We need a small racing quadcopter drone for teenagers and adults who want to race and do flips at home. Our consumer brand will sell 100,000 a year, ready to fly, made under contract by a toy moulder. Its moulds may have two slides at most, and nobody solders on its final assembly line.

Opposite motors stand 115 mm apart. With propellers on, the drone must fit a box insert 150 by 150 by 40 mm. It may weigh 70 g ready to fly. We promise six minutes in the air, thrust of at least 1.8 times the weight, and control out to 40 m. It flies in rooms and dry gardens, from 5 to 35 °C, humid summers included.

Owners will crash it. It must survive a landing at 100 times its weight, shared by four legs, and keep its battery in when it hits nose first just as hard. The battery is changed by hand without a tool, and a thumb may shove it home with 50 N. The battery must pass IEC 62133-2.

It charges through a micro USB type B socket, as the rest of our range does, within two and a half hours. The plug may push with 35 N.

Our 8 g guard ring is designed separately and clips to four eyes, one beside each motor. Each eye is 3 mm thick with its top 24.4 mm above the ground. Its end is rounded to 2.65 mm and reaches 12.15 mm sideways from the motor's axis.

The factory cost should stay near 15 dollars, battery included. That aim comes before top speed: if a dearer part only makes it faster, leave it out.

The designer's answer:

**Weight, thrust and the cell**

Almost everything here follows from weight, so I start with the motors. At 15 dollars the choice is between brushed and brushless. A brushless motor needs six switches to drive it and a brushed one needs a single switch, so four motors mean 24 switches or four. I take brushed coreless motors, 8.5 mm in diameter and 20 long, with a 1 mm shaft and two sintered bronze bushes. They weigh about 5.3 g each. Brushes wear, and I accept that at this price.

The propeller sits straight on the shaft. The box would allow a radius of 34 mm, but for the same thrust the torque grows with the radius. With a radius of 27.25 mm I estimate 0.85 mN m in hover and 1.8 mN m at 32 g of thrust, against a motor good for 1.1 continuously and 1.8 at its peak. At 34 mm the peak would need 1.8 × 34 / 27.25 = 2.2 mN m. The smaller disc also stays clear of the body's shell in plan. Three blades and diagonal pairs turning the same way complete the layout. Each sense needs its own moulding.

Four rotors lift about 128 g. At the 70 g limit that is 1.83 times the weight, which leaves nothing to spare, so I aim near 60 g. Hover then takes an estimated 4.5 A. Six minutes of it use 4.5 × 0.1 = 0.45 Ah, so I choose a single 500 mAh lithium polymer cell, 7 by 20 by 40 mm and 12 g. Full thrust takes 4 × 2.5 = 10 A, and the cell, rated 25C, gives 12.5 A.

**Arms that land hard**

A landing at 100 times the weight is about 60 N, or 15 N on each leg. A flat plate with four arms is the simplest frame. I compare it with the same strip stood on edge, at a point 16 mm from the midline, where the rear arm has become slender. The lever along the arm to the motor's axis is 25 mm and the moment is 375 N mm. A strip 7.9 wide and 1.5 thick, lying flat, has a section modulus of 3 mm³ and sees 125 MPa, which breaks any cheap unfilled plastic. On edge it has 15.6 mm³ and sees 24 MPa. It also shows the propeller's wash only 1.5 mm of edge.

So each arm is an upright web, swept by 30 degrees, forwards at the front and backwards at the rear. A strut 4.6 mm deep runs beside it from the middle of the body and closes a triangle in plan. Windows lighten the web. They raise that 24 MPa while the strut relieves it, so the arm needs a drop test. A duct in the strut's underside carries the motor's two leads, with small ribs that pinch them in place.

Webs, struts, motor pods, ring eyes and the ribs over the body are one moulding in PA6, which bends before it breaks. Its mould parts through the arms, 18.5 mm above the ground, and the two slides I am allowed draw the windows and panels at the front and rear. Behind the pods' cooling slots the steel leans 3 degrees, so that the halves close there without scraping.

Each motor is pushed into its pod from below until it meets a lid 0.7 mm thick, which takes the thrust. Four crush ribs on 8.3 mm grip the 8.5 mm can, so there is no screw or glue. Seven slots cool the can. A soft TPE foot is stretched over the can's lower end and pressed into the pod. It closes the pod, cushions the landing and guides the leads round into the duct.

**A body the battery slides through**

A hatch underneath with a wired plug would be the usual way to change a battery. It needs a door and a catch, and leaves loose leads near the propellers. I slide the battery in from the front instead, above the flight board, onto five blades. Two blades carry plus and two minus, at 7 A each, so 14 A against a peak of 10. The fifth reads the temperature sensor in the battery.

The bay is a PA6 shell with 0.2 mm of play at each side of the battery. Two ribs stop the battery's nose. A PA6 tray closes the body from below. Six screws tie it to the frame, at the sides and behind the front and rear webs, so that a landing can't spread the webs from the body. Four more hold tray and shell together and two hold the board. All twelve are the same 1.4 by 6 mm screw, which forms its own thread.

The latch is a tongue of the frame itself, 1.45 mm thick, with a square hook that bites 1.2 mm on the battery's raised end wall. Its edges carry a rim 0.3 mm high, whose top lies 1.0 mm from the neutral plane. Lifting the hook clear strains that rim by 3 × 1.0 × 1.2 / 16.7² = 1.3%, which PA6 takes repeatedly. In a nose-first crash the 16 g battery pulls with 16 N. At the hook's root that is 16 × 0.8 / 1.6 = 8 MPa. The hook won't break; the open question is whether the tongue curls up and lets go. I therefore keep the contact close under the tongue, with 0.2 mm between it and the wall's top.

The battery has a hard case in PA6 with 30% glass, welded shut by ultrasound. The cell has 0.7 mm above it to swell, and a protection board with a temperature sensor at the end that goes in first. A fin with a cross bar gives fingers a hold.

The flight board is 0.8 mm thick. Its nose runs 6.5 mm beyond its copper planes and beyond the cell, and carries a chip antenna there. A wire antenna would have to lie under the planes. The board also carries the USB socket, a 0.3 A charger that works only from 0 to 45 °C, and a barometer with foam under it. A slide switch reaches through the belly.

**Putting it together**

At 100,000 a year, moulds pay for every plastic piece that isn't cut from sheet, and only the frame's needs slides. Foam, tape and the insulating sheet are die cut.

The frame lies on its back. The shell drops between its ribs, then the board goes in with two screws. Each motor gets its foot on the bench, where the leads are in view, and is pushed into its pod. Its leads end in a keyed plug, since nobody solders on this line. The tray, with the foam stuck in it, follows with ten screws, then the propellers, and the battery slides in last. To change a motor, the owner takes out the battery, pulls off the propeller, removes those ten screws and the tray, unplugs the motor and draws it downwards.

**What I can promise, and what I can't yet**

- Motor spacing: met, 115 mm.
- Box: met, 2 × (40.7 + 27.25) = 136 mm square and 35.8 mm high.
- Weight: met, about 61.5 g.
- Thrust: to be tested. I expect 128 / 61.5 = 2.1 times the weight, and 1.84 with the ring on.
- Six minutes: to be tested. Hover alone uses 90% of the cell, so hard racing will be shorter. With the ring on, even hover takes about 0.45 × 69.5 / 60 = 0.52 Ah, more than the cell holds. Both stay open: if the brand's promise covers them, the battery needs a larger cell, and I don't have that answer yet.
- Control at 40 m: to be tested.
- Landing: to be tested, for the windows' sake.
- Battery kept in: missed on paper, and my main worry. In moist PA6 without any friction I estimate that the latch holds 14 N against 16. A little friction makes it lock itself, but I can't count on that. Before release the tongue must be made stiffer, until the latch holds more than 16 N without friction even when moist and at 35 °C, and then be tested in a crash in that state. The model doesn't have this stiffer tongue yet.
- 50 N thumb: to be tested. The force runs through the case's walls to the stop ribs. I estimate that in plain PA6 walls this thin would yield at 63 N, a margin of only 1.26. That is too little round a pouch cell that can catch fire when crushed, so I ask for no less than 2 × 50 = 100 N. With 30% glass PA6 is at least twice as strong, dry or moist, which gives about 2 × 63 = 126 N for 0.6 g more. Glass also makes the case more brittle, so the trial must include dropping the battery.
- Battery change: met, by hand with no tool.
- IEC 62133-2: to be tested.
- Charging: to be tested. 0.5 / 0.3 = 1.7 h plus the slow end, so about two hours.
- 35 N plug: to be tested. The two board screws see 17.5 / 0.95 = 18 MPa in shear; the posts and the solder need a trial.
- Climate: to be tested. Charging covers the range; the latch in humid summers is the miss above.
- Guard ring: met, the eyes have the given sizes: 24.4 − 21.4 = 3 mm thick, with ends rounded to 2.65 mm that reach 12.15 mm from the motor's axis.
- Two slides, and no soldering on the final line: met, as long as the flight board and the battery arrive there already soldered.
- 15 dollars: not costed. Brushed motors, the latch within the frame and a single kind of screw serve it, but parts, moulds and assembly must be priced before release.

One tooling risk remains. Two of the pins that form the shell's vents pass its guide walls at only 0.6 degrees, and will wear first, so the mould must hold them as inserts that can be replaced.

design.py (build123d, millimetres) builds the pieces and their assembly, and ends with product, the parts list, where each made piece names the folder of its shop programs. Its other words: bodies: what moves as one, the first standing still; joins: how the copies of a body hold; joints: a tree, each at 0 in the pose drawn; after: joints that move first; holds_by: the pair that keeps a setting, or hand, or load; flexible: thin and springy; stops: copies that meet at the end of a range; cables: drawn only; order: each copy with the way it comes from, and how far; show: about six seconds of the product at work; comes_out: pulls right out; bends: pressed aside as the other moves; limbs: a latch, tab or flap that bends as part of its piece; yearly: how many are made in a year; spec: the ratings, loads, sizes and flows of such a product; drives: what moves each axis; balances: it walks, flies, swims or balances. Part 1 of 2:

FILE: design.py
"""Palm-sized racing quadcopter, 115 mm between opposite motors. The USB face is the rear and looks to -y."""
import functools
import math

from build123d import *


# ---- Layout. The parts of the frame are given for the front right quarter and mirrored.
DIAGONAL = 115
MOTOR_XY = DIAGONAL / 2 * math.cos(math.radians(45))
FRONT, REAR = 1, -1
DRAFT, POD_DRAFT = 0.6, 1
SHUT_OFF = 3  # the lean of an edge along which a mould's halves shut on each other
PARTING = 18.5  # the frame's walls taper up and down from here

# ---- Motor: coreless 8520, shaft 1
CAN_D, CAN_L, CAN_WALL = 8.5, 20, 0.4
MOTOR_Z = 28.8  # the can's front face
SHAFT_D, SHAFT_OUT = 1, 5.5
NOSE_D, NOSE_H = 3, 0.5
MAGNET_D, MAGNET_L, COIL_D, COIL_L = 6.3, 13, 7.4, 14.5
TUBE_D, TUBE_L, BUSH_D, BUSH_L = 2.6, 14.5, 2, 1.8
CAP_H, CAP_SUNK = 2.6, 0.3
LEAD_D, LEAD_PITCH = 0.6, 0.66  # 28 AWG with thin insulation

# ---- Pods and ring lugs, about the motor's axis
POD_R, POD_BOTTOM, POD_TOP, POD_CHAMFER = 5.7, 8.5, 29.5, 0.9
POD_BORE, LID_HOLE = CAN_D + 0.1, 3.6
RIB_BORE, RIB_CREST = CAN_D - 0.2, 0.15  # four straight crush ribs grip the can from above the socket to its top
SOCKET_R, SOCKET_TOP = 5, 11.8  # a plain seat for the foot's sleeve
NOTCH_W, NOTCH_TOP = 2.4, 15.1  # lets the leads out
SLOT_W, SLOT_IN, SLOT_FIRST, SLOT_STEP = 1.2, 4, 25, 45
RIB_FIRST = SLOT_FIRST + SLOT_STEP / 2  # the crush ribs stand between the slots
SLOT_ENDS = (23.4, 14, 14, 14, 14, 16.8, 24.9)  # the slots over lug and strut are shorter
FLUTE_W, FLUTE_TOP = 2, 4.16  # behind each slot the socket runs on as a flute; its flat floor leans in to here, for the mould to shut on
LUG_BOTTOM, LUG_FLOOR, LUG_TOP, LUG_WALL = 21.4, 22.9, 24.4, 0.9
LUG_SIDE, LUG_APEX, LUG_R, LUG_ANGLE = -6.3, 17.2, 2.65, 38
LUG_HOLE_AT, LUG_HOLE_D = (8.6, -3.2), 1.6
LUG_DRAIN = [(6, -1.1), (7.5, -0.6), (5.8, 0.7)]
CATCH_W, CATCH_H, CATCH_DEPTH, CATCH_PAD = 1.4, 1.7, 0.5, 0.3  # ramps for the ring's clips
CATCH_RIB_X, CATCH_RIB_W = 9.1, 0.8  # a rib stands between the two outer ramps

# ---- Webs. Side views are (x, z) or (x, z, corner radius).
WALL_Y, WALL_HALF, WALL_T = 28.4, 7, 2.4
WEB_T, WEB_SWEEP, WEB_KNEE = 1.5, 30, 35
PANEL_DEPTH = 0.5
PORTAL_HALF, PORTAL_TOP = 11.9, 26.5  # the battery passes here
RAIL_IN, RAIL_OUT = 8.4, 9.8
WEB_END = [(31.3, 21.9, 1.2), (32.6, 24.2, 1), (39, 24.2), (39, 9.6), (33.3, 9.6, 1.2)]
WEB_SIDE = {REAR: [(0, 30.6), (7.5, 30.2, 2.4), (8.6, 26.2, 1.5), *WEB_END, (31.1, 14.6, 1), (16.2, 16.9, 0.8), (14.1, 12.7, 1.2),
                   (6, 14, 3), (0, 14)],
            FRONT: [(RAIL_IN, 30), (14.2, 30), (17.5, 24.2, 1), *WEB_END, (31.4, 13.7, 1), (15.6, 15.9, 0.8), (14.1, 12.7, 1.2),
                    (PORTAL_HALF + 0.2, 13), (PORTAL_HALF, PORTAL_TOP, 0.6), (RAIL_IN, PORTAL_TOP)]}
PANEL = {REAR: [(10.4, 24.4), (30.6, 21), (32.4, 15.6), (10.4, 18.9)],
         FRONT: [(16, 23.4), (30.6, 21), (32.4, 15.6), (18.1, 17.7)]}
WINDOWS = [[(11.4, 23.4), (15.6, 22.7), (17, 18.5), (11.4, 19.3)],
           [(17.5, 22.5), (23.3, 21.5), (24.6, 17.3), (18.9, 18.1)],
           [(25.2, 21.1), (29.9, 20.4), (31.2, 16.3), (26.5, 17)]]
FIELD_W, FIELD_H, FIELD_Z, FIELD_R, FIELD_DEPTH = 12.8, 6, 24.7, 2, 1.25
BEZEL_W, BEZEL_H, BEZEL_Z, BEZEL_R, BEZEL_GROOVE = 15, 4.8, 18.1, 1.7, 0.3

# ---- Struts: the outer face's course in plan, then a tangent to the pod
STRUT_ROOT = {REAR: [(9, 1.9), (18.5, 5.1), (25.8, 5.8)], FRONT: [(9, 1.9), (18.5, 5.1), (22.7, 6.3)]}
STRUT_T, STRUT_PROUD, CRANK_R = 1.25, 0.15, 4
STRUT_TOP, STRUT_BOTTOM, STRUT_FALL, STRUT_LEVEL = 22.4, 17.8, 0.19, 10.5  # level up to y = STRUT_LEVEL, then falling
SHOULDER = [(13, 32.2), (17.6, 30.4, 1.8), (19.2, STRUT_TOP, 1.6)]
GUSSET_Z, GUSSET_IN, GUSSET_OUT = 12.4, 16.8, 20.5
DUCT_W, DUCT_WALL, LEDGE_DROP, LEDGE_T = 1.5, 0.8, 1.7, 0.9
LEDGE_TOP, LEDGE_END = STRUT_TOP - LEDGE_DROP, 15.8  # the ledge ends short of the body, where the mould's core leans past it
PINCH_R, PINCH_GAP = 0.5, 1.05  # ribs that pinch the pair of leads in the duct

# ---- Deck: ribs between two spheres, given as (top, radius, y of the top)
DOME, ROOF, RIM = (31.8, 155, -2.5), (28.8, 260, 0), (29.45, 400, -6)
TAB_BEAM = 13.4  # the cross beam that carries the latch ends here, under the tab
SHIELD_OUT = [(0, -14.9), (6.2, -14.9, 2), (RAIL_OUT, -0.6), (RAIL_OUT, TAB_BEAM), (0, TAB_BEAM)]
SHIELD_IN = [(0, -13.3), (5.3, -13.3, 1.2), (8.3, -0.6, 10), (8.3, 9.4, 1.2), (6.7, 11.1, 1.2), (0, 11.1)]
SPINE_W = 1.5
BOW_AT, BOW_R, BOW_T = (-33.5, -3.2), 46.5, 1  # the curved rib beside each vent
TAB_TOP, TAB_T, TAB_RIM_W, TAB_RIM_H, TAB_ROOT = 31.4, 1.45, 0.7, 0.3, 11.6
TAB = [(0, TAB_ROOT), (6.9, TAB_ROOT), (6.9, 22, 30), (5.8, 31.2, 1.5), (0, 33, 14)]
TAB_STEP_X, TAB_STEP_Y = 7.3, 21  # the tongue is wider from its root to here
THUMB_W, THUMB_L, THUMB_Y, ARROW = 5.8, 8.4, 23.8, [(-1.7, 17.6), (0, 15.6), (1.7, 17.6)]
HOOK_W, HOOK_T, HOOK_BITE, HOOK_PLAY, HOOK_RAMP, RAMP_X = 8, 1.1, 1.2, 0.3, 35, 1.4
STRIKE_TOP = TAB_TOP - TAB_T - 0.2  # the hook meets the battery's strike close under the tab, so that a pull on it can't curl the tab open
HOOK_Z = STRIKE_TOP - HOOK_BITE
TAB_REST_Y, BRACE_TOP = 23, 28.5  # a rib on the roof stops the tab if it is pushed down, and braces the rails in a landing

# ---- Body: shell above the seam, tray below it
SEAM, BODY_HALF, BODY_REAR, BODY_WALL, ROOF_T, PLAY = 17, 15.15, -26.2, 1, 0.9, 0.2
BODY = [(0, BODY_REAR), (BODY_HALF, BODY_REAR, 1.3), (BODY_HALF, 30.6, 1.2), (RAIL_IN, 26.7), (RAIL_IN - 0.6, 24.2), (0, 24.2)]
RIM_W, RIM_GAP, BEAD_H = 0.7, 0.25, 0.5
CELL_PITCH, CELL_AF, CELL_ROW = 4.8, 3.9, -19.3  # honeycomb
POSTS = [(13.6, -24.6), (13.5, 26.6)]
POST_R, FLARE_R, FLARE_H = 1.5, 2.75, 1.2
TRAY_BOTTOM, TRAY_FLOOR, EAR_TOP = 13, 0.9, 14.6
KEEL_BOTTOM, KEEL_HALF, KEEL_SOLE = 11.1, 5.6, 3.8
KEEL_FRONT = 13.6  # the keel ends behind the barometer's foam
EAR_X, EAR_R, FRAME_BOSS_R, FRAME_BOSS_TOP = 17.8, 2, 1.6, 21
TIE_YS, SHELF_YS, RIB_T, ROOF_RAIL_X = (-11, 0, 12, 21), (-16, 16), 0.9, 5.5
GUIDE_REAR, MOUTH_FLARE = -18, 0.6  # two unbroken walls guide the battery from the flared mouth to here
MOUTH = [(0, 26.9), (11.5, 26.9), (15.7, 32.5), (0, 32.5)]  # bevels the mouth's two edges, so that they lean
CHIN_HALF, CHIN_FRONT = 10.2, 35.8  # the tray runs on through the portal, under the antenna
SKID_REAR, SKID_TIP, SKID_RAMP = 22, 38.5, 30  # the chin's side walls are ramped skids that lead the battery in
LEAD_NOTCH_W, LEAD_NOTCH_FLARE = 2.4, 0.9  # gathers a pair of leads as the tray closes
FRONT_EAR, FRONT_BOSS_TOP = (17.3, 31.6), 20.2  # screwed to the tray, the front webs close a ring round the battery
REAR_EAR, REAR_EAR_R, REAR_EAR_PLAY = (10.6, -27.9), 1.4, 0.15  # screwed to the tray, the rear webs can't spread from the body in a landing
REAR_LIFT = 0.8  # the rear ears and bosses stand so much higher than the front ones, behind the webs' skirts
REAR_SEAT, REAR_EAR_TOP = TRAY_BOTTOM + REAR_LIFT, EAR_TOP + REAR_LIFT
BOARD_WAY_HALF = 9.7  # the tray's rear wall is cut down under the board
SCREW_D, SCREW_L, PILOT_D, PILOT_L, CLEAR_D = 1.4, 6, 1.1, 5.8, 1.6
HEAD_D, HEAD_H, HEAD_SEAT = 2.7, 1.15, 15.6

# ---- Flight board and what is soldered to it
BOARD_T, BOARD_HALF, BOARD_REAR, BOARD_FRONT = 0.8, 12.6, -24.6, 19
BOARD_Z = SEAM - BOARD_T
NOSE_HALF, NOSE_FRONT, PLANES_END = 8.8, 34.5, 28  # the board's nose carries the antenna, beyond its planes and the cell
BOARD_SCREW, BOARD_PEG, BOARD_PEG_D = (9, -21.3), (9.8, -14), 2
USB_X, USB_W, USB_H, USB_L, USB_SHEET, USB_CORNER, USB_OVER = 2.6, 7.5, 2.45, 5, 0.3, 1.1, 1  # micro USB type B
USB_Z, USB_PLAY = SEAM + USB_H / 2, 0.25
TONGUE_HALF, TONGUE_Y = 4.6, -WALL_Y + USB_OVER + 0.1
PLUG_AT, PLUG_W, PLUG_L, PLUG_H, PLUG_PITCH = (9.4, 5.6), 4.2, 4.5, 1.55, 1.2  # Pico-EZmate, two poles
LEAD_Z = BOARD_Z - 1.05
BARO_AT, FOAM_W, FOAM_T, PAD_R = (0, 15.4), 5, 2, 1  # the barometer squeezes the foam by a third
LAMPS, LAMP_WINDOW = {"rear": (-2.4, -23), "front": (-8.2, 17.3), "charge": (-10.2, -10.6)}, 2  # they shine down through the tray
SWITCH_Y, SWITCH_L, SWITCH_W, SWITCH_H, KNOB_W, KNOB_H, SWITCH_TRAVEL = 23.5, 9, 3.6, 3.5, 1.5, 2, 2  # slide switch in the belly

# ---- Blade battery connector, 2.5 pitch: two poles for minus, one for the thermistor, two for plus
POLE_PITCH, POLE_Z, POLE_HALF = 2.5, 20.35, 6.8
POLE_XS = [k * POLE_PITCH for k in range(-2, 3)]
HEADER_L, RECEPTACLE_L, RECEPTACLE_H = 2.8, 4.6, 4
POLE_T, POLE_H, POLE_OUT, LEG_W, LEG_HOLE = 0.6, 2.4, 3.8, 0.8, 1.2
CLIP_T, CLIP_W, CLIP_PINCH = 0.15, 1.7, 0.05

# ---- Battery
PACK_HALF, PACK_NOSE, PACK_END, PACK_BOTTOM, PACK_NOSE_R = 11.5, -19.3, 29.8, 17.2, 2.5
PACK_WALL, PACK_END_WALL, PACK_SKIN, PACK_LEAD = 0.9, 1.2, 0.65, 1.2  # sides, both ends, floor and lid, the nose's ramps
CELL_W, CELL_L, CELL_T, CELL_Y, TAPE_T = 20, 40, 7, -12, 0.1  # 702040
SWELL = 0.1 * CELL_T  # free room over the cell
PACK_FLOOR = PACK_BOTTOM + PACK_SKIN
CELL_TOP = PACK_FLOOR + TAPE_T + CELL_T
LID_Z = CELL_TOP + SWELL
PACK_TOP = LID_Z + PACK_SKIN
LIP_IN, WELD_BITE, WELD_DEPTH, LIP_PILOT = 0.5, 0.2, 1, 0.3  # shear joint for the ultrasonic weld
LIP_TAPER = 0.2  # below the cell's top, the lip's inner face falls back so far from the pouch
CELL_PLAY, CELL_RIB_YS, CELL_RIB_TOP = 0.25, (-6, 22), 23.5  # ribs keep a cell up to 20.5 wide from under the lid's lip
STRIKE_HALF, CREST_HALF, CREST_TOP = 4.5, 8.2, 27  # the end wall rises in a crest beside the tab, and under it to the strike
WINDOW_SILL, WINDOW_PLAY = POLE_Z - RECEPTACLE_H / 2 - 0.05, 0.07  # the notch for the receptacle, at its narrowest
GRIP_L, GRIP_T, GRIP_BAR, GRIP_TOP = 8, 1.2, 4.4, 25.2  # a fin with a cross bar, to pull the battery by
GUARD_W, GUARD_H, GUARD_T = 20, 7, 0.8  # protection board
GUARD_Y, GUARD_Z = PACK_NOSE + RECEPTACLE_L, PACK_FLOOR + GUARD_H / 2
CELL_TAB_X, CELL_TAB_W, CELL_TAB_T, CELL_TAB_LAP, BARRIER_T = 4.5, 4, 0.1, 2.2, 0.2
PACK_TRAVEL, LATCH_LIFT = 60, 6
LEG_Y = PACK_NOSE - PLAY - HEADER_L / 2

# ---- Foot
FOOT_R, FOOT_RIM, FOOT_NECK_R, FOOT_NECK_Z, FOOT_BLEND = 5.7, 1, 2.9, 4.5, 2
TOE_W, TOE_R, ANKLE_W, ANKLE_R, ANKLE_Z = 4.3, 1.1, 7, 2.7, 6.5
SLEEVE_TOP, SLEEVE_WALL, SLEEVE_BORE = 11.6, 0.6, CAN_D - 0.2  # stretched over the can, the sleeve still clears the socket
SLEEVE_RIBS, SLEEVE_RIB_W, SLEEVE_GRIP = 6, 0.7, 0.1  # only its ribs are squeezed, and they have room to spread
TURN_AT, TURN_R = (2.75, 8.75), 1.85  # the leads' turn under the motor

# ---- Propeller. Stations: radius, chord, pitch angle, thickness, height of the chord's middle
PROP_R, HUB_D, HUB_BOTTOM, HUB_TOP, HUB_BORE = 27.25, 4.3, 30, 35.8, SHAFT_D + 0.06
HUB_FLATS = SHAFT_D - 0.1  # three flats in the bore crush on the shaft
HUB_STOP, HUB_VENT = MOTOR_Z + SHAFT_OUT, 0.7  # the shaft's tip stops on a shoulder
BLADE = [(1.2, 2.7, 34, 1.1, 33.9), (4.5, 5.7, 25, 1, 33.9), (7.5, 7.7, 20, 0.95, 33.9), (10.5, 8.6, 18, 0.9, 33.9),
         (14, 8.2, 17, 0.85, 34), (19, 7.3, 16, 0.8, 34.1), (24, 6.3, 15, 0.75, 34.2), (28.5, 5.4, 14, 0.75, 34.2)]
BLADE_EDGE, BLADE_CAMBER, BLADE_BLEND = 0.4, 0.035, 0.5
CW, CCW = -1, 1
ROTORS = {"front left": (-1, FRONT, CW, -100), "front right": (1, FRONT, CCW, -91),
          "rear right": (1, REAR, CW, -149), "rear left": (-1, REAR, CCW, -30)}  # side, end, sense, a blade's bearing

LOW = (Align.CENTER, Align.CENTER, Align.MIN)
HIGH = (Align.CENTER, Align.CENTER, Align.MAX)


# ======== Helpers

def tan(degrees):
    return math.tan(math.radians(degrees))


def outline(points, plane=Plane.XY, radius=0):
    """A polygon through (u, v) or (u, v, corner radius); radius rounds all other corners."""
    with BuildSketch(plane) as sketch:
        Polygon(*[p[:2] for p in points], align=None)
        for p in points:
            if corner := p[2] if len(p) > 2 else radius:
                fillet(sketch.vertices().sort_by_distance((*p[:2], 0))[0], corner)
    return sketch.sketch


def both_sides(half):
    """The whole of an outline whose right half runs from the middle line to the middle line."""
    straight = [half[0][1] == half[1][1], half[-1][1] == half[-2][1]]
    return half[straight[0]:len(half) - straight[1]] + [(-p[0], *p[1:]) for p in half[-2:0:-1]]


def beside(course, distance):
    """The course moved to its left, with its corner radii kept concentric."""
    ways = [(Vector(*b[:2]) - Vector(*a[:2])).normalized() for a, b in zip(course, course[1:])]
    moved = []
    for p, a, b in zip(course, ways[:1] + ways, ways + ways[-1:]):
        q = Vector(*p[:2]) + Vector(-a.Y - b.Y, a.X + b.X) * (distance / (1 + a.dot(b)))
        moved.append((q.X, q.Y, *(max(r - math.copysign(1, a.cross(b).Z) * distance, 0.3) for r in p[2:])))
    return moved


def band(course, near, far):
    return beside(course, near) + beside(course, far)[::-1]


def level(z):
    return Plane.XY.offset(z)


def ball(top, radius, y, lift=0):
    """What lies under a domed face."""
    with BuildPart() as under:
        with BuildSketch(Plane.XZ.offset(-y)):
            with Locations((0, top + lift - radius)):
                Circle(radius)
            Rectangle(60, 40, align=(Align.MIN, Align.MIN), mode=Mode.INTERSECT)
        revolve(axis=Axis((0, y, 0), (0, 0, 1)))
    return under.part


def drafted(plan, start, to, draft=DRAFT):
    """A prism that narrows from the height start to the height to."""
    with BuildPart() as prism:
        extrude(outline(plan, level(start)), abs(to - start), taper=draft)
        if to < start:
            mirror(about=level(start), mode=Mode.REPLACE)
    return prism.part


def upright(plan):
    """A wall of the frame before its top and bottom are shaped."""
    with BuildPart() as wall:
        add(drafted(plan, PARTING, PARTING + 15))
        mirror(about=level(PARTING))
    return wall.part


def across(points, plane):
    """A side view drawn right through the frame."""
    with BuildPart() as prism:
        extrude(outline(points, plane), 60, both=True)
    return prism.part


def at_end(shape, end):
    return shape if end == FRONT else shape.mirror(Plane.XZ)


def pair(shape):
    return [shape, shape.mirror(Plane.YZ)]


def pairs(*places):
    return [(side * x, *rest) for x, *rest in places for side in (1, -1)]


# ======== Frame

def web_y(x):
    return WALL_Y + (x - WALL_HALF) * tan(WEB_SWEEP)


def web_plane(depth):
    """Parallel to the web's outer face and so deep under it; its normal points out."""
    out = Vector(0, 1).rotate(Axis.Z, WEB_SWEEP)
    return Plane(Vector(WALL_HALF, WALL_Y) - out * depth, z_dir=out)


@functools.cache
def web_openings(end):
    """The sunk panel and its windows, drawn out along y as the slide leaves them."""
    face = Plane.XZ.offset(-55)
    with BuildPart() as panel:
        extrude(outline(PANEL[end], face, 0.9), 35)
        split(bisect_by=web_plane(PANEL_DEPTH))
    with BuildPart() as openings:
        for window in WINDOWS[end == FRONT:]:
            extrude(outline(window, face, 0.5), 35)
        split(bisect_by=web_plane(WEB_T + 0.3))
        add(panel.part)
    return openings.part


def web(end):
    course = [(0, WALL_Y), (WALL_HALF, WALL_Y, 4), (WEB_KNEE, web_y(WEB_KNEE), 6), (38.5, web_y(WEB_KNEE))]
    inner = beside(course, -WEB_T)
    root = [(RAIL_IN + 0.2, web_y(RAIL_IN + 0.2) - WEB_T / math.cos(math.radians(WEB_SWEEP)), 0.6), (RAIL_IN - 0.3, WALL_Y - WALL_T)]
    with BuildPart() as part:
        add(upright([(-1, WALL_Y), *course[1:], inner[3], inner[2][:2], *root, (-1, WALL_Y - WALL_T)]))
        add(across(WEB_SIDE[end], Plane.XZ), mode=Mode.INTERSECT)
        add(web_openings(end), mode=Mode.SUBTRACT)
    return part.part


def strut_course(end, past=0.6):
    """From the shield to the crank, and on past where it grazes the pod."""
    start, knee, crank = STRUT_ROOT[end]
    to_pod = Vector(MOTOR_XY, MOTOR_XY) - Vector(*crank)
    turn = math.asin((POD_R + STRUT_PROUD) / to_pod.length)
    tip = Vector(*crank) + to_pod.rotate(Axis.Z, -math.degrees(turn)) * (math.cos(turn) + past / to_pod.length)
    first = Vector(*start) - (Vector(*knee) - Vector(*start)).normalized() * (past - 0.6)
    return [(first.X, first.Y), knee, (*crank, CRANK_R), (tip.X, tip.Y)]


def strut_z(z, y):
    return z - STRUT_FALL * max(y - STRUT_LEVEL, 0)


def strut_slope(z, beyond):
    """What lies between a face that falls with the strut and the level beyond."""
    return across([(0, z), (STRUT_LEVEL, z), (45, strut_z(z, 45)), (45, beyond), (0, beyond)], Plane.YZ)


@functools.cache
def strut_step(end):
    """The room over the ledge."""
    with BuildPart() as step:
        add(drafted(band(strut_course(end, 2), STRUT_T - 0.15, STRUT_T + DUCT_W + DUCT_WALL + 0.8), 34, 14))
        add(strut_slope(LEDGE_TOP, 40), mode=Mode.INTERSECT)
    return step.part


def duct_point(end, y, offset=0):
    """On the middle of the duct's long run, or so far inward of it."""
    a, b = beside(strut_course(end), STRUT_T + DUCT_W / 2 + offset)[2:]
    return a[0] + (b[0] - a[0]) * (y - a[1]) / (b[1] - a[1]), y


@functools.cache
def strut_duct(end):
    """The duct for the leads, open below."""
    course = strut_course(end, 2)
    outer, inner = beside(course, STRUT_T - 0.15), beside(course, STRUT_T + DUCT_W + 0.1)
    mouth = [duct_point(end, 30.5, DUCT_W / 2 + 0.1), duct_point(end, 32, 3.2), beside(course, 5.4)[3]]
    with BuildPart() as duct:
        add(drafted(outer + (inner[:3] + mouth)[::-1], 7, 22))
        with Locations(*[duct_point(end, y, side * (PINCH_GAP / 2 + PINCH_R)) for y in (16, 26) for side in (1, -1)]):
            Cylinder(PINCH_R, 30, align=LOW, mode=Mode.SUBTRACT)
        add(strut_slope(LEDGE_TOP - LEDGE_T, 0), mode=Mode.INTERSECT)
    return duct.part


@functools.cache
def ledge_gap(end):
    """Between the body and the end of ledge and duct.."""
    with BuildPart() as gap:
        add(drafted(rectangle(BODY_HALF - 1, 0, LEDGE_END + (LEDGE_TOP - 10) * tan(DRAFT), 12), 10, LEDGE_TOP))
        extrude(outline(band(strut_course(end, 2)[:2], STRUT_T + 0.05, STRUT_T + DUCT_W + DUCT_WALL + 0.05), level(10)), 12, dir=(0, 0, 1), mode=Mode.INTERSECT)
    return gap.part


def strut(end):
    side = [(0, 33), (9, 33), (9, STRUT_TOP + 1), (STRUT_LEVEL, STRUT_TOP), (31.4, strut_z(STRUT_TOP, 31.4), 1), (34, LUG_TOP - 0.15, 0.8),
            (42, LUG_TOP - 0.15), (42, POD_BOTTOM + 0.3), (34.4, POD_BOTTOM + 0.3, 0.8), (31.6, strut_z(STRUT_BOTTOM, 31.6), 0.8),
            (STRUT_LEVEL, STRUT_BOTTOM), (STRUT_LEVEL, 5), (0, 5)]
    with BuildPart() as part:
        add(upright(band(strut_course(end), 0, STRUT_T + DUCT_W + DUCT_WALL)))
        add(across(side, Plane.YZ), mode=Mode.INTERSECT)
        with BuildSketch(Plane.XZ):  # over the shoulder and under the gusset
            add(outline([*SHOULDER, (34, STRUT_TOP), (34, 36), (SHOULDER[0][0], 36)]))
            add(outline([(5, 0), (5, GUSSET_Z), (GUSSET_IN, GUSSET_Z, 0.8), (GUSSET_OUT, STRUT_BOTTOM, 1), (34, STRUT_BOTTOM), (34, 0)]))
        extrude(amount=STRUT_LEVEL, both=True, mode=Mode.SUBTRACT)
        add([strut_step(end), strut_duct(end), ledge_gap(end)], mode=Mode.SUBTRACT)
    return part.part


@functools.cache
def pod_bore():
    """The motor's seat with its flutes and crush ribs, the foot's socket and the hole in the lid."""
    length = MOTOR_Z - SOCKET_TOP
    socket = [(SOCKET_R - (z - POD_BOTTOM) * tan(DRAFT), z) for z in (5, SOCKET_TOP)]
    seat = [(POD_BORE / 2 + length * tan(POD_DRAFT), SOCKET_TOP + 0.4), (POD_BORE / 2, MOTOR_Z)]
    crest, root = RIB_BORE / 2, SOCKET_R - 0.2
    with BuildPart() as rib:
        for z, half in ((SOCKET_TOP, RIB_CREST / 2), (MOTOR_Z + 0.3, RIB_CREST / 2 + length * tan(DRAFT))):
            with BuildSketch(level(z)):
                Polygon((crest, half), (crest, -half), (root, -half - 0.3), (root, half + 0.3), align=None)
        loft()
        lead_in = [(0, SOCKET_TOP - 1), (SOCKET_R, SOCKET_TOP - 1), (SOCKET_R, SOCKET_TOP + 0.5), (crest - 0.1, SOCKET_TOP + 2), (0, SOCKET_TOP + 2)]
        add(across(lead_in, Plane.XZ), mode=Mode.SUBTRACT)
    seam, at_slots = Plane.XZ.rotated((0, 0, RIB_FIRST)), PolarLocations(0, len(SLOT_ENDS), SLOT_FIRST, len(SLOT_ENDS) * SLOT_STEP)
    with BuildPart() as floor:
        side = [(FLUTE_TOP + length * tan(SHUT_OFF), SOCKET_TOP), (POD_R, SOCKET_TOP), (POD_R, MOTOR_Z), (FLUTE_TOP, MOTOR_Z)]
        extrude(outline(side, Plane.XZ), FLUTE_W / 2 + 0.3, both=True)
    with BuildPart() as flutes:
        with at_slots:
            add(drafted(rectangle(SLOT_IN - 0.5, -FLUTE_W / 2, POD_R, FLUTE_W / 2), SOCKET_TOP, MOTOR_Z))
        revolve(outline([(0, SOCKET_TOP), socket[1], (socket[1][0] - length * tan(DRAFT), MOTOR_Z), (0, MOTOR_Z)], seam), Axis.Z, mode=Mode.INTERSECT)
    with BuildPart() as bore:
        profile = [(0, 5), *socket, *seat, (LID_HOLE / 2, MOTOR_Z), (LID_HOLE / 2, POD_TOP), (0, POD_TOP)]
        revolve(outline(profile, seam), Axis.Z)
        add(flutes.part)
        with at_slots:
            add(floor.part, mode=Mode.SUBTRACT)
        with PolarLocations(0, 4, RIB_FIRST):
            add(rib.part, mode=Mode.SUBTRACT)
        notch = [(-NOTCH_W / 2 - 0.1, -7), (NOTCH_W / 2 + 0.1, -7), (NOTCH_W / 2 + 0.1, -3), (-NOTCH_W / 2 - 0.1, -3)]
        add(drafted(notch, 5, NOTCH_TOP) & Cylinder(POD_R + 0.05, 40, align=LOW, mode=Mode.PRIVATE))
    return bore.part


@functools.cache
def pod_slots():
    """Cooling slots, which also let the pod's wall spring."""
    slots = []
    for k, bottom in enumerate(SLOT_ENDS):
        top = SLOT_W / 2 + (POD_TOP + 1 - SLOT_ENDS[1]) * tan(DRAFT)
        low = top - (POD_TOP + 1 - bottom) * tan(DRAFT)
        with BuildPart() as slot:
            with BuildSketch(Plane.YZ.offset(SLOT_IN - 0.2)):
                with BuildLine():
                    Polyline((-low, bottom + low), (-top, POD_TOP + 1), (top, POD_TOP + 1), (low, bottom + low))
                    ThreePointArc((low, bottom + low), (0, bottom), (-low, bottom + low))
                make_face()
            extrude(amount=POD_R - SLOT_IN + 0.3, dir=(1, 0, 0))
            with Locations((SLOT_IN - 0.2, 0, MOTOR_Z - 0.2)):
                Cylinder(top - 0.05, 1.9, align=LOW)
        slots.append(slot.part.rotate(Axis.Z, SLOT_FIRST + k * SLOT_STEP))
    return slots


def lug_plan(grow=0):
    root = 3.6
    course = [(2.9, LUG_SIDE), (LUG_APEX, LUG_SIDE, LUG_R), (root, LUG_SIDE + (LUG_APEX - root) * tan(LUG_ANGLE))]
    return beside(course, -grow)


def lug():
    """The eye that the protective ring clips to."""
    with BuildPart() as part:
        extrude(outline([*lug_plan(), (2, 0)], level(LUG_BOTTOM)), LUG_TOP - LUG_BOTTOM)
        extrude(outline([*lug_plan(-LUG_WALL), (2.5, 0)], level(LUG_FLOOR)), 3, mode=Mode.SUBTRACT)
        with BuildSketch(level(LUG_BOTTOM)):
            with Locations(LUG_HOLE_AT):
                Circle(LUG_HOLE_D / 2)
            add(outline(LUG_DRAIN, radius=0.15))
        extrude(amount=2, mode=Mode.SUBTRACT)
        with Locations((5.9, LUG_SIDE, LUG_BOTTOM)):
            Box(5.4, 2 * CATCH_PAD, LUG_TOP - LUG_BOTTOM - 0.3, align=LOW)
        ramp = [(CATCH_DEPTH, 1), (-0.5, 1), (-0.5, -CATCH_H), (0, -CATCH_H), (CATCH_DEPTH, 0)]
        flank = Location((CATCH_RIB_X, LUG_SIDE + (LUG_APEX - CATCH_RIB_X) * tan(LUG_ANGLE), LUG_TOP), (0, 0, 180 - LUG_ANGLE))
        places = [Location((6.1, LUG_SIDE - CATCH_PAD, LUG_TOP - 0.3)), *[flank * Pos(side * (CATCH_RIB_W + CATCH_W) / 2, 0, -0.2) for side in (1, -1)]]
        for place in places:
            extrude(place * outline(ramp, Plane.YZ), CATCH_W / 2, both=True, mode=Mode.SUBTRACT)
        rib = [(0.2, -0.2), (-CATCH_PAD, -CATCH_H), (-CATCH_PAD, LUG_BOTTOM - LUG_TOP), (0.2, LUG_BOTTOM - LUG_TOP)]
        extrude(flank * outline(rib, Plane.YZ), CATCH_RIB_W / 2, both=True)
    return part.part


def pod():
    waist = [(POD_R - (PARTING - POD_BOTTOM) * tan(POD_DRAFT), POD_BOTTOM), (POD_R, PARTING)]
    neck = POD_R - (POD_TOP - POD_CHAMFER - PARTING) * tan(DRAFT)
    with BuildPart() as part:
        revolve(outline([(0, POD_BOTTOM), *waist, (neck, POD_TOP - POD_CHAMFER), (neck - POD_CHAMFER, POD_TOP), (0, POD_TOP)], Plane.XZ), Axis.Z)
        add(lug())
    return part.part


def arm(end):
    motor = Pos(MOTOR_XY, MOTOR_XY)
    with BuildPart() as part:
        add([web(end), strut(end), motor * pod()])
        add([motor * room for room in (pod_bore(), *pod_slots())], mode=Mode.SUBTRACT)
    return at_end(part.part, end)


def bow(radius):
    with BuildSketch() as disc:
        with Locations(BOW_AT):
            Circle(radius)
    return disc.sketch


def deck():
    """Right half of the ribs that lie over the body."""
    with BuildPart() as ribs:
        with BuildSketch(level(PORTAL_TOP + 0.3)):
            add(bow(BOW_R + BOW_T))
            add(bow(BOW_R), mode=Mode.SUBTRACT)
            add(outline([(0, -27.3), (20, -27.3), (20, -6), (10, -2.8), (0, -2.8)]), mode=Mode.INTERSECT)
            add(outline([(0, -27), (SPINE_W / 2, -27), (SPINE_W / 2, -14), (0, -14)]))
            add(outline(SHIELD_OUT))
            add(outline([(RAIL_IN, 10), (RAIL_OUT, 10), (RAIL_OUT, web_y(RAIL_OUT) - 0.8), (RAIL_IN, web_y(RAIL_IN) - 0.8)]))
            add(outline(SHIELD_IN), mode=Mode.SUBTRACT)
        extrude(amount=6)
    return ribs.part


@functools.cache
def cage(grow=0):
    """The room for the body, open below."""
    x, y = BODY_HALF + 0.35 + grow, BODY_REAR - 0.3 - grow
    front = [(u, web_y(u) - (WEB_T - 0.35 - grow) / math.cos(math.radians(WEB_SWEEP))) for u in (x, WALL_HALF)]
    with BuildPart() as room:
        add(drafted(both_sides([(0, y), (x, y), *front, (0, front[1][1])]), 10, 31))
        add(ball(*ROOF, lift=0.15 + grow), mode=Mode.INTERSECT)
    return room.part


def usb_section(grow, y):
    """Micro USB type B, wide side up, on a plane across y."""
    w, h, c = USB_W / 2 + grow, USB_H / 2 + grow, USB_CORNER + 0.6 * grow
    points = [(w, h), (-w, h), (-w, c - h), (c - w, -h), (w - c, -h), (w, c - h)]
    return outline(points, Plane((USB_X, y, USB_Z), x_dir=(1, 0, 0), z_dir=(0, -1, 0)), max(0.4 + grow, 0.1))


@functools.cache
def wall_openings(out=2):
    """In the rear wall: the sunk field, the socket's mouth and the groove round it."""
    face = Plane.XZ.offset(WALL_Y + out)
    with BuildPart() as rooms:
        with BuildSketch(face):
            with Locations((0, BEZEL_Z)):
                RectangleRounded(BEZEL_W, BEZEL_H, BEZEL_R)
                RectangleRounded(BEZEL_W - 2 * BEZEL_GROOVE, BEZEL_H - 2 * BEZEL_GROOVE, BEZEL_R - BEZEL_GROOVE, mode=Mode.SUBTRACT)
        extrude(amount=-out - BEZEL_GROOVE)
        with BuildSketch(face):
            with Locations((0, FIELD_Z)):
                RectangleRounded(FIELD_W, FIELD_H, FIELD_R)
        extrude(amount=-out - FIELD_DEPTH)
        fillet(rooms.edges().group_by(Axis.Y)[-1], FIELD_DEPTH - 0.25)
        extrude(usb_section(USB_PLAY, -WALL_Y - out), -out - WALL_T)
    return rooms.part


def tab():
    """The battery's latch: a springy tongue with a hook under its tip."""
    edge = both_sides(TAB)
    hook_y = PACK_END + HOOK_PLAY
    with BuildPart() as part:
        extrude(outline(edge, level(TAB_TOP - TAB_T)), TAB_T + TAB_RIM_H)
        extrude(outline(rectangle(-TAB_STEP_X, TAB_ROOT, TAB_STEP_X, TAB_STEP_Y), level(TAB_TOP - TAB_T)), TAB_T)
        inside = beside([(TAB[1][0], TAB_ROOT - 1), *edge[1:-1], (-TAB[1][0], TAB_ROOT - 1)], TAB_RIM_W)
        extrude(outline(inside, level(TAB_TOP)), 1, mode=Mode.SUBTRACT)
        with BuildSketch(level(TAB_TOP)):
            with Locations((0, THUMB_Y)):
                RectangleRounded(THUMB_W, THUMB_L, 0.6)
            add(outline(ARROW))
        extrude(amount=-0.2, mode=Mode.SUBTRACT)
        under, toe = TAB_TOP - 1, hook_y + 0.2 + HOOK_BITE / tan(HOOK_RAMP)
        with BuildPart():  # a square wall, and two ribs in front of it whose ramps let the strike in
            add(drafted(rectangle(-HOOK_W / 2, hook_y - 1, HOOK_W / 2, hook_y + HOOK_T), under, HOOK_Z - 1))
            add(pair(drafted(rectangle(RAMP_X - RIB_T / 2, hook_y, RAMP_X + RIB_T / 2, toe + 1), under, HOOK_Z - 1)))
            add(across([(hook_y, HOOK_Z), (hook_y + 0.2, HOOK_Z), (toe, STRIKE_TOP), (toe, under), (hook_y, under)], Plane.YZ), mode=Mode.INTERSECT)
    return part.part


def mounts():
    """Right side: the bosses for the tray's screws, between the struts and behind the webs.."""
    with BuildPart() as part:
        add(upright(rectangle(EAR_X - 0.6, -5.3, EAR_X + 0.6, 5.3)))
        with Locations((EAR_X, 0, PARTING), (*FRONT_EAR, PARTING)):
            Cone(FRAME_BOSS_R, FRAME_BOSS_R - 0.07, 4, align=LOW)
            Cone(FRAME_BOSS_R - 0.07, FRAME_BOSS_R, 4, align=HIGH)
        add(across([(-10, EAR_TOP), (40, EAR_TOP), (40, FRONT_BOSS_TOP), (10, FRONT_BOSS_TOP), (10, FRAME_BOSS_TOP), (-10, FRAME_BOSS_TOP)], Plane.YZ),
            mode=Mode.INTERSECT)
        with Locations((*REAR_EAR, PARTING)):
            Cone(POST_R, POST_R - 0.04, FRONT_BOSS_TOP + REAR_LIFT - PARTING, align=LOW)
            Cone(POST_R - 0.04, POST_R, PARTING - REAR_EAR_TOP, align=HIGH)
        add(at_end(web_openings(REAR), REAR), mode=Mode.SUBTRACT)
    return part.part


@functools.cache
def make_frame():
    with BuildPart() as half:
        add([arm(FRONT), arm(REAR), deck()])
        add(across([(-1, 20), (SHOULDER[2][0], 20), (SHOULDER[2][0], 36), (-1, 36)], Plane.XZ) & Box(80, 72, 80, mode=Mode.PRIVATE) - ball(*DOME), mode=Mode.SUBTRACT)
        add(cage(), mode=Mode.SUBTRACT)
        add(mounts())
        with Locations((*REAR_EAR, REAR_EAR_TOP)):  # room for the tray's ear and the screw's head
            Cone(REAR_EAR_R + REAR_EAR_PLAY + 0.04, REAR_EAR_R + REAR_EAR_PLAY, 3, align=HIGH, mode=Mode.SUBTRACT)
        with Locations((EAR_X, 0, EAR_TOP), (*FRONT_EAR, EAR_TOP), (*REAR_EAR, REAR_EAR_TOP)):
            Cylinder(PILOT_D / 2, PILOT_L - 0.9, align=LOW, mode=Mode.SUBTRACT)
            Cone(CLEAR_D / 2, PILOT_D / 2 - 0.1, 0.35, align=LOW, mode=Mode.SUBTRACT)
    with BuildPart() as frame:
        add([*pair(half.part), tab()])
        add(wall_openings(), mode=Mode.SUBTRACT)
        add(tongue_room(), mode=Mode.SUBTRACT)
    return frame.part


def tongue_room():
    """Lets the board's tongue, and on it the socket's two front legs with their solder, into the rear wall.."""
    left, right = USB_X - TONGUE_HALF - 0.25, USB_X + TONGUE_HALF + 0.25
    return drafted([(left, TONGUE_Y - 0.15), (right, TONGUE_Y - 0.15), (right, BODY_REAR + 1), (left, BODY_REAR + 1)], 13, SEAM + USB_CORNER)


# ======== Body

def rectangle(x0, y0, x1, y1):
    return [(x0, y0), (x1, y0), (x1, y1), (x0, y1)]


def rims():
    """Right half of what stands up from the roof: the rims of the corner pockets and of the badge field."""
    x, inner = BODY_HALF - 0.1 - RIM_W, BOW_R + BOW_T + RIM_GAP
    front = [(RAIL_OUT + RIM_GAP, 4.3), (17, 6.6), (17, 33), (RAIL_OUT + RIM_GAP, 29)]
    front_pocket = [(RAIL_OUT + RIM_GAP + RIM_W, 5.3), (x, 6.5), (x, 29.2, 0.2), (RAIL_OUT + RIM_GAP + RIM_W, 27.1, 1.4)]
    badge = [(-1, SHIELD_IN[0][1]), *SHIELD_IN[1:-1], (-1, SHIELD_IN[-1][1])]
    with BuildSketch() as corner_pocket:
        add(outline([(0, BODY_REAR + 0.1 + RIM_W), (x, BODY_REAR + 0.1 + RIM_W, 0.5), (x, -8), (0, -8)]))
        add(bow(inner + RIM_W), mode=Mode.SUBTRACT)
    with BuildSketch() as sketch:
        add(outline(rectangle(0, -28, 17, -7)))
        add([bow(inner), corner_pocket.sketch], mode=Mode.SUBTRACT)
        add([outline(front), outline(beside(badge, RIM_GAP))])
        add([outline(front_pocket), outline(beside(badge, RIM_GAP + RIM_W)), outline(rectangle(-2, -20, 0, 20))], mode=Mode.SUBTRACT)
    return sketch.sketch


def beads():
    """Right half of the low steps on the roof: inside the corner pocket's curved rim, and round the shield's foot."""
    inner = BOW_R + BOW_T + RIM_GAP + RIM_W
    with BuildSketch() as step:
        add(bow(inner + RIM_W))
        add(bow(inner - RIM_W / 2), mode=Mode.SUBTRACT)
        add(outline(rectangle(0, BODY_REAR + RIM_W, BODY_HALF - RIM_W, -8)), mode=Mode.INTERSECT)
    foot = [(SPINE_W / 2 + RIM_GAP, SHIELD_OUT[0][1]), SHIELD_OUT[1], (8.7, -5)]
    return step.sketch + outline(band(foot, -RIM_GAP - RIM_W, -RIM_GAP))


@functools.cache
def vents():
    """The honeycomb, as far as it shows between the ribs."""
    cells = [((column + row % 2 / 2) * CELL_PITCH, CELL_ROW + row * CELL_PITCH * math.sin(math.radians(60)))
             for row in range(-1, 4) for column in range(4)]
    with BuildSketch() as holes:
        with Locations(*cells):
            RegularPolygon(CELL_AF / 2, 6, major_radius=False, rotation=30)
        add(bow(BOW_R - 0.2), mode=Mode.INTERSECT)
        add(outline([(SPINE_W / 2 + 0.3, -24.6), (7, -24.6), (7, -18.5), (16, -15), (16, -6.6), (SPINE_W / 2 + 0.3, -2)]), mode=Mode.INTERSECT)
        add(outline(beside(SHIELD_OUT[:3], -0.1 - RIM_GAP - RIM_W) + [(0, 0)]), mode=Mode.SUBTRACT)
    with BuildPart() as rooms:
        extrude([Pos(0, 0, PACK_TOP) * face for face in holes.faces() if face.area > 1.5], 5, dir=(0, 0, 1))
    return Part() + pair(rooms.part)


@functools.cache
def shell_room():
    """The battery bay with its guide walls and their ties, its rails and stops, the screw posts, and the way to the socket.."""
    x, y, bay = BODY_HALF - BODY_WALL, BODY_REAR + BODY_WALL, PACK_HALF + PLAY
    plan = [(0, y), (x, y, 0.4), (x, POSTS[1][1]), (bay + 0.1, POSTS[1][1] + 0.6), (bay + MOUTH_FLARE, PACK_END - 0.3), (0, PACK_END - 0.3)]
    screw_x, screw_y = BOARD_SCREW
    ribs = [drafted(rectangle(bay - 0.04, GUIDE_REAR, bay - 0.04 + RIB_T, POSTS[1][1] + 0.8), 29, SEAM - 1)]
    ribs += [drafted(rectangle(bay + RIB_T / 2, tie - RIB_T / 2, x + 1, tie + RIB_T / 2), 29, SEAM - 1) for tie in TIE_YS]
    ribs.append(drafted(rectangle(screw_x - RIB_T / 2, y - 1, screw_x + RIB_T / 2, PACK_NOSE - 0.05), 29, SEAM - 1))
    ribs.append(drafted(rectangle(ROOF_RAIL_X - 0.4, -4, ROOF_RAIL_X + 0.4, 23.5), 29, PACK_TOP + PLAY))
    with BuildPart() as room:
        add(drafted(both_sides(plan), SEAM - 1, 31))
        add(ball(*ROOF, lift=-ROOF_T), mode=Mode.INTERSECT)
        add(drafted(rectangle(-bay, 15, bay, PACK_END), SEAM, PACK_TOP + PLAY))  # keeps the bay's height where the dome falls
        add([rib for one in ribs for rib in pair(one)], mode=Mode.SUBTRACT)
        add(drafted(both_sides(MOUTH), SEAM - 1, PACK_TOP + PLAY, SHUT_OFF))
        with Locations(*pairs(*[(*place, SEAM - 1) for place in (*POSTS, BOARD_SCREW)])):
            Cone(POST_R - 0.1, POST_R + 0.03, 12, align=LOW, mode=Mode.SUBTRACT)
        add(drafted(rectangle(USB_X - USB_W / 2 - 0.45, BODY_REAR - 1, USB_X + USB_W / 2 + 0.45, y + 1), SEAM - 1, SEAM + USB_H + 0.3, SHUT_OFF))
        with Locations(*pairs(*[(*place, SEAM - 1) for place in (*POSTS, BOARD_SCREW)])):
            Cylinder(PILOT_D / 2, PILOT_L + 1, align=LOW)
        with Locations(*pairs(*[(*place, SEAM - 0.1) for place in (*POSTS, BOARD_SCREW)])):
            Cone(CLEAR_D / 2 + 0.1, PILOT_D / 2 - 0.1, 0.45, align=LOW)
    return room.part


@functools.cache
def make_body_shell():
    with BuildPart() as sunk:
        with BuildSketch(level(25)):
            add(outline(rectangle(0, -30, 20, 35)))
            add(rims(), mode=Mode.SUBTRACT)
        extrude(amount=7)
        mirror(about=Plane.YZ)
        add(ball(*ROOF), mode=Mode.SUBTRACT)
    with BuildPart() as steps:
        extrude(Pos(0, 0, 27) * beads(), 4, dir=(0, 0, 1))
        mirror(about=Plane.YZ)
        add(ball(*ROOF, lift=BEAD_H), mode=Mode.INTERSECT)
    with BuildPart() as flare:
        revolve(outline([(0, SEAM), (FLARE_R, SEAM), (FLARE_R, SEAM + 0.3), (POST_R - 0.4, SEAM + 0.3 + FLARE_H), (0, SEAM + 0.3 + FLARE_H)], Plane.XZ), Axis.Z)
    with BuildPart() as shell:
        add(drafted(both_sides(BODY), SEAM, 31))
        add(ball(*RIM), mode=Mode.INTERSECT)
        add(sunk.part, mode=Mode.SUBTRACT)
        add(steps.part)
        with Locations(*pairs(*POSTS)):
            add(flare.part)
        add(drafted(rectangle(-HOOK_W / 2, TAB_REST_Y - RIB_T / 2, HOOK_W / 2, TAB_REST_Y + RIB_T / 2), PACK_TOP, TAB_TOP - TAB_T - 0.4))
        add(drafted(rectangle(0.15 - RAIL_IN, TAB_REST_Y - 0.6, RAIL_IN - 0.15, TAB_REST_Y + 0.6), PACK_TOP, BRACE_TOP))
        add([shell_room(), vents()], mode=Mode.SUBTRACT)
    return shell.part

def keel(inset):
    """The trough along the tray's middle, or with inset the room in it."""
    top, slope = TRAY_BOTTOM + inset + 0.2, (KEEL_HALF - KEEL_SOLE) / (TRAY_BOTTOM - KEEL_BOTTOM)
    half, rear = KEEL_SOLE - 0.45 * inset, BODY_REAR + 0.2 + inset
    wide = half + slope * (top - KEEL_BOTTOM - inset)
    side = [(rear, top), (rear + 0.3, KEEL_BOTTOM + inset, 0.5), (KEEL_FRONT - inset - 2, KEEL_BOTTOM + inset, 0.5), (KEEL_FRONT - inset, top)]
    return across(both_sides([(0, KEEL_BOTTOM + inset), (half, KEEL_BOTTOM + inset, 1), (wide, top), (0, top)]), Plane.XZ) & across(side, Plane.YZ)


TRAY = [*BODY[:3], (CHIN_HALF, 27.7, 0.5), (CHIN_HALF, CHIN_FRONT, 0.4), (0, CHIN_FRONT)]


@functools.cache
def tray_room():
    """The tray's inside, with the ways for leads and board.."""
    inside = beside([(-1, BODY_REAR), *TRAY[1:-1], (-1, TRAY[-1][1])], BODY_WALL)
    with BuildPart() as room:
        add(drafted(both_sides([(0, inside[0][1]), *inside[1:-1], (0, inside[-1][1])]), SEAM, TRAY_BOTTOM + TRAY_FLOOR))
        add(keel(TRAY_FLOOR))
        with Locations(*pairs(*[(*place, TRAY_BOTTOM) for place in POSTS])):
            Cone(FLARE_R - 0.1, FLARE_R - 0.15, 5, align=LOW, mode=Mode.SUBTRACT)
        for side, end in pairs((1, FRONT), (1, REAR)):
            y, half = end * (PLUG_AT[1] + 0.3), LEAD_NOTCH_W / 2
            notch = [(y - half, LEAD_Z - 0.7), (y + half, LEAD_Z - 0.7), (y + half + LEAD_NOTCH_FLARE, SEAM), (y - half - LEAD_NOTCH_FLARE, SEAM)]
            extrude(outline(notch, Plane.YZ.offset(side * BODY_HALF)), 2, both=True)
        add(drafted(rectangle(-BOARD_WAY_HALF, BODY_REAR - 1, BOARD_WAY_HALF, BODY_REAR + 2), SEAM, BOARD_Z - 0.8))  # passes under the board's edge and tongue
        add(drafted(rectangle(-BOARD_HALF + 1.1, BODY_REAR - 1, BOARD_HALF - 1.1, BODY_REAR + 4), SEAM, BOARD_Z - 0.3))
    return room.part


def tray_fittings():
    """Right side: shelves for the board with tabs that enter the shell, and the peg and skid that the battery rides on.."""
    floor, wall = TRAY_BOTTOM + TRAY_FLOOR - 0.2, BODY_HALF - BODY_WALL
    with BuildPart() as part:
        for y in SHELF_YS:
            add(drafted(rectangle(BOARD_HALF - 1, y - 0.4, wall + 0.3, y + 0.4), floor, BOARD_Z))
            for outer, top in ((wall + 0.3, SEAM), (wall - 0.08, SEAM + 1.2)):  # up to the seam the tab is one with the wall
                add(drafted(rectangle(BOARD_HALF + 0.3, y - 0.38, outer, y + 0.38), floor, top))
        add(drafted(rectangle(NOSE_HALF / 2 - 0.4, NOSE_FRONT - 0.5, NOSE_HALF / 2 + 0.4, CHIN_FRONT - 0.5), floor, BOARD_Z))
        with BuildPart():
            add(drafted(rectangle(CHIN_HALF - BODY_WALL - 0.1, SKID_REAR, CHIN_HALF + 0.05, SKID_TIP), TRAY_BOTTOM, PACK_BOTTOM))
            ramp = [(CHIN_FRONT - 0.5, PACK_BOTTOM), (SKID_TIP + 1, PACK_BOTTOM), (SKID_TIP + 1, PACK_BOTTOM - (SKID_TIP + 1.5 - CHIN_FRONT) * tan(SKID_RAMP))]
            add(across(ramp, Plane.YZ), mode=Mode.SUBTRACT)
        with Locations((*BOARD_PEG, floor)):
            Cone(1.35, 1.3, BOARD_Z - floor, align=LOW)
            Cylinder(BOARD_PEG_D / 2 - 0.15, PACK_BOTTOM - floor, align=LOW)
        chamfer(part.edges().filter_by(GeomType.CIRCLE).sort_by(Axis.Z)[-1], 0.25)
    return part.part


def rear_ears(z, grow=0):
    """The ears under the frame's rear bosses, each rooted in the tray's rear wall and in its corner boss.."""
    (x, y), (post_x, post_y) = REAR_EAR, POSTS[0]
    with BuildSketch(level(z)) as ears:
        for side in (1, -1):
            for root in ((x, BODY_REAR), (post_x, post_y)):
                SlotCenterPoint((side * (x + root[0]) / 2, (y + root[1]) / 2), (side * x, y), 2 * (REAR_EAR_R + grow))
    return ears.sketch


@functools.cache
def make_tray():
    with BuildPart() as tray:
        add(drafted(both_sides(TRAY), TRAY_BOTTOM, SEAM))
        add(keel(0))
        with Locations(*pairs(*[(*place, TRAY_BOTTOM) for place in POSTS])):
            Cone(FLARE_R + 0.07, FLARE_R, SEAM - TRAY_BOTTOM, align=LOW)
        with BuildSketch(level(TRAY_BOTTOM)):  # ears under the frame's bosses
            for side in (1, -1):
                SlotCenterPoint((side * (EAR_X - 2), 0), (side * EAR_X, 0), 2 * EAR_R)
                SlotCenterPoint((side * (FRONT_EAR[0] - 1.6), FRONT_EAR[1] - 2), (side * FRONT_EAR[0], FRONT_EAR[1]), 2 * EAR_R - 0.4)
        extrude(amount=EAR_TOP - TRAY_BOTTOM)
        extrude(rear_ears(REAR_SEAT), REAR_EAR_TOP - REAR_SEAT)
        add(tray_room(), mode=Mode.SUBTRACT)
        add(pair(tray_fittings()))
        with Locations(*pairs(*[(*place, TRAY_BOTTOM) for place in (*POSTS, (EAR_X, 0), FRONT_EAR, REAR_EAR)])):
            Cylinder(CLEAR_D / 2, SEAM - TRAY_BOTTOM, align=LOW, mode=Mode.SUBTRACT)
        with Locations(*pairs(*[(*place, TRAY_BOTTOM) for place in POSTS])):
            Cone(HEAD_D / 2 + 0.25, HEAD_D / 2 + 0.15, HEAD_SEAT - TRAY_BOTTOM, align=LOW, mode=Mode.SUBTRACT)
        with Locations(*[(*lamp, KEEL_BOTTOM) for lamp in LAMPS.values()]):
            Cylinder(LAMP_WINDOW / 2, TRAY_BOTTOM + TRAY_FLOOR - KEEL_BOTTOM, align=LOW, mode=Mode.SUBTRACT)
        with BuildSketch(level(TRAY_BOTTOM)):  # window for the switch
            with Locations((0, SWITCH_Y)):
                RectangleRounded(SWITCH_L + 0.8, SWITCH_W + 1, 0.5)
        extrude(amount=TRAY_FLOOR, mode=Mode.SUBTRACT)
    return tray.part


# ======== Foot and propeller

@functools.cache
def foot_room():
    """The hollow under the motor, and the groove in which the leads turn up behind the key.."""
    seat, turn = MOTOR_Z - CAN_L, TURN_R + LEAD_D / 2 + 0.08
    with BuildPart() as room:
        revolve(outline([(0, 1.3), (0.95, 1.3), (1.5, 5), (3.6, 7.4), (3.7, seat), (SLEEVE_BORE / 2, seat), (SLEEVE_BORE / 2, SLEEVE_TOP - 0.4),
                         (CAN_D / 2 + 0.1, SLEEVE_TOP), (0, SLEEVE_TOP)], Plane.XZ), Axis.Z)
        with BuildSketch(Plane.YZ):
            with Locations((-TURN_AT[0], TURN_AT[1])):
                Circle(turn)
                Rectangle(2 * turn, SLEEVE_TOP - TURN_AT[1], align=(Align.CENTER, Align.MIN))
        extrude(amount=LEAD_PITCH + 0.1, both=True)
    return room.part


@functools.cache
def make_foot():
    sleeve, crest = SLEEVE_BORE / 2 + SLEEVE_WALL, SOCKET_R + SLEEVE_GRIP
    with BuildPart() as foot:
        with BuildSketch(Plane.XZ):
            with BuildLine():
                Polyline((FOOT_NECK_R - 0.6, FOOT_NECK_Z - 0.4), (0, FOOT_NECK_Z - 0.4), (0, SLEEVE_TOP), (sleeve - 0.1, SLEEVE_TOP), (sleeve, SLEEVE_TOP - 0.4),
                         (sleeve, POD_BOTTOM), (FOOT_R, POD_BOTTOM), (FOOT_R - 0.05, POD_BOTTOM - FOOT_RIM))
                RadiusArc((FOOT_R - 0.05, POD_BOTTOM - FOOT_RIM), (FOOT_NECK_R - 0.6, FOOT_NECK_Z - 0.4), 12)
            make_face()
        revolve(axis=Axis.Z)
        with BuildPart() as peg:
            with BuildSketch():
                RectangleRounded(TOE_W, TOE_W, TOE_R)
            with BuildSketch(level(ANKLE_Z)):
                RectangleRounded(ANKLE_W, ANKLE_W, ANKLE_R)
            loft()
            fillet(peg.edges().group_by(Axis.Z)[0], 0.3)
        fillet(foot.edges(Select.NEW), FOOT_BLEND)
        rib = [(sleeve - 0.2, POD_BOTTOM), (crest, POD_BOTTOM), (crest, SLEEVE_TOP - 1.4), (sleeve - 0.2, SLEEVE_TOP - 0.1)]
        for k in range(SLEEVE_RIBS):
            extrude(outline(rib, Plane.XZ.rotated((0, 0, k * 360 / SLEEVE_RIBS))), SLEEVE_RIB_W / 2, both=True)
        with BuildPart():  # the key fills the pod's notch and covers the leads
            add(drafted(rectangle(-NOTCH_W / 2, -7, NOTCH_W / 2, -CAN_D / 2), POD_BOTTOM - 0.2, SLEEVE_TOP))
            with Locations((0, 0, POD_BOTTOM)):
                Cone(FOOT_R - 0.15, FOOT_R - 0.2, 4, align=LOW, mode=Mode.INTERSECT)
        add(foot_room(), mode=Mode.SUBTRACT)
    return foot.part


def blade_ends(chord, pitch, height):
    """Trailing edge, middle and leading edge of a section as (y, z)."""
    half = Vector(chord / 2, 0).rotate(Axis.Z, pitch)
    return Vector(0, height) - half, Vector(0, height), Vector(0, height) + half


def blade():
    with BuildPart() as part:
        for radius, chord, pitch, thickness, height in BLADE:
            tail, middle, nose = blade_ends(chord, pitch, height)
            edge, camber, belly = Vector(0, BLADE_EDGE / 2), Vector(0, 2 * BLADE_CAMBER * chord), Vector(0, thickness - BLADE_EDGE)
            with BuildSketch(Plane.YZ.offset(radius)):
                with BuildLine():
                    Bezier(tail + edge, middle + edge + camber + belly, nose + edge)
                    Line(nose + edge, nose - edge)
                    Bezier(nose - edge, middle - edge + camber - belly, tail - edge)
                    Line(tail - edge, tail + edge)
                make_face()
        loft()
        tip = [(0, -7), (19, -7), (PROP_R - 1.2, -2.3, 3), (PROP_R + 0.1, 2.3, 1), (PROP_R - 5, 7), (0, 7)]
        extrude(outline(tip, level(HUB_BOTTOM)), 8, mode=Mode.INTERSECT)
    return part.part


@functools.cache
def make_propeller_ccw():
    with BuildPart() as propeller:
        with Locations((0, 0, HUB_BOTTOM)):
            Cylinder(HUB_D / 2, HUB_TOP - HUB_BOTTOM, align=LOW)
        with PolarLocations(0, 3):
            add(blade())
        fillet(propeller.edges(Select.NEW).filter_by(lambda edge: edge.length > 2 * BLADE_EDGE), BLADE_BLEND)
        fillet(propeller.edges().filter_by(GeomType.CIRCLE).sort_by(Axis.Z)[-1], 0.25)
        bore, vent = HUB_BORE / 2, HUB_VENT / 2
        with BuildSketch(level(HUB_BOTTOM)):
            Circle(bore)
            RegularPolygon(HUB_FLATS / 2, 3, major_radius=False, mode=Mode.INTERSECT)
        extrude(amount=HUB_STOP - HUB_BOTTOM, mode=Mode.SUBTRACT)
        revolve(outline([(0, HUB_BOTTOM), (bore + 0.3, HUB_BOTTOM), (vent, HUB_BOTTOM + 0.6), (vent, HUB_STOP + 0.6), (bore, HUB_STOP + 0.8),
                         (bore, HUB_TOP), (0, HUB_TOP)], Plane.XZ), Axis.Z, mode=Mode.SUBTRACT)
    return propeller.part


def make_propeller_cw():
    with BuildPart() as propeller:
        add(make_propeller_ccw())
        mirror(about=Plane.XZ, mode=Mode.REPLACE)
    return propeller.part


# ======== Motor, bought; z = 0 is the can's front face

def turned(profile):
    with BuildPart() as part:
        revolve(outline(profile, Plane.XZ), Axis.Z)
    return part.part


def make_motor_can():
    r, inner = CAN_D / 2, CAN_D / 2 - CAN_WALL
    return turned([(BUSH_D / 2, NOSE_H), (NOSE_D / 2, NOSE_H), (NOSE_D / 2, 0), (r, 0, 0.4), (r, -CAN_L), (inner, -CAN_L), (inner, -CAN_WALL),
                   (TUBE_D / 2, -CAN_WALL), (TUBE_D / 2, -TUBE_L), (BUSH_D / 2, -TUBE_L)])


def make_motor_magnet():
    return turned(rectangle(TUBE_D / 2, -1 - MAGNET_L, MAGNET_D / 2, -1))


def make_motor_bush():
    return turned(rectangle(SHAFT_D / 2 + 0.02, 0, BUSH_D / 2, BUSH_L))


def make_motor_cap():
    """The end cap and its two brushes."""
    r, bottom = CAN_D / 2 - CAN_WALL, CAP_SUNK - CAN_L
    with BuildPart() as cap:
        add(turned([(0, bottom), (r, bottom), (r, bottom + CAP_H), (r - 0.8, bottom + CAP_H), (r - 0.8, bottom + 1.4), (0, bottom + 1.4)]))
        with Locations((0, 1.02, bottom + 2.2), (0, -1.02, bottom + 2.2)):
            Box(6, 0.2, 0.6)
    return cap.part


def make_motor_shaft():
    r = SHAFT_D / 2
    return turned([(0, SHAFT_OUT), (r - 0.1, SHAFT_OUT), (r, SHAFT_OUT - 0.1), (r, CAP_SUNK - CAN_L + 1.45), (0, CAP_SUNK - CAN_L + 1.45)])


def make_motor_winding():
    """The copper cup with its commutator."""
    r, top, foot = COIL_D / 2, -1.2, -1.2 - COIL_L
    return turned([(r, top), (r, foot), (0.9, foot), (0.9, foot - 2.3), (SHAFT_D / 2, foot - 2.3), (SHAFT_D / 2, -TUBE_L - 0.05), (0.9, -TUBE_L - 0.05),
                   (0.9, foot + 0.8), (r - 0.35, foot + 0.8), (r - 0.35, top)])
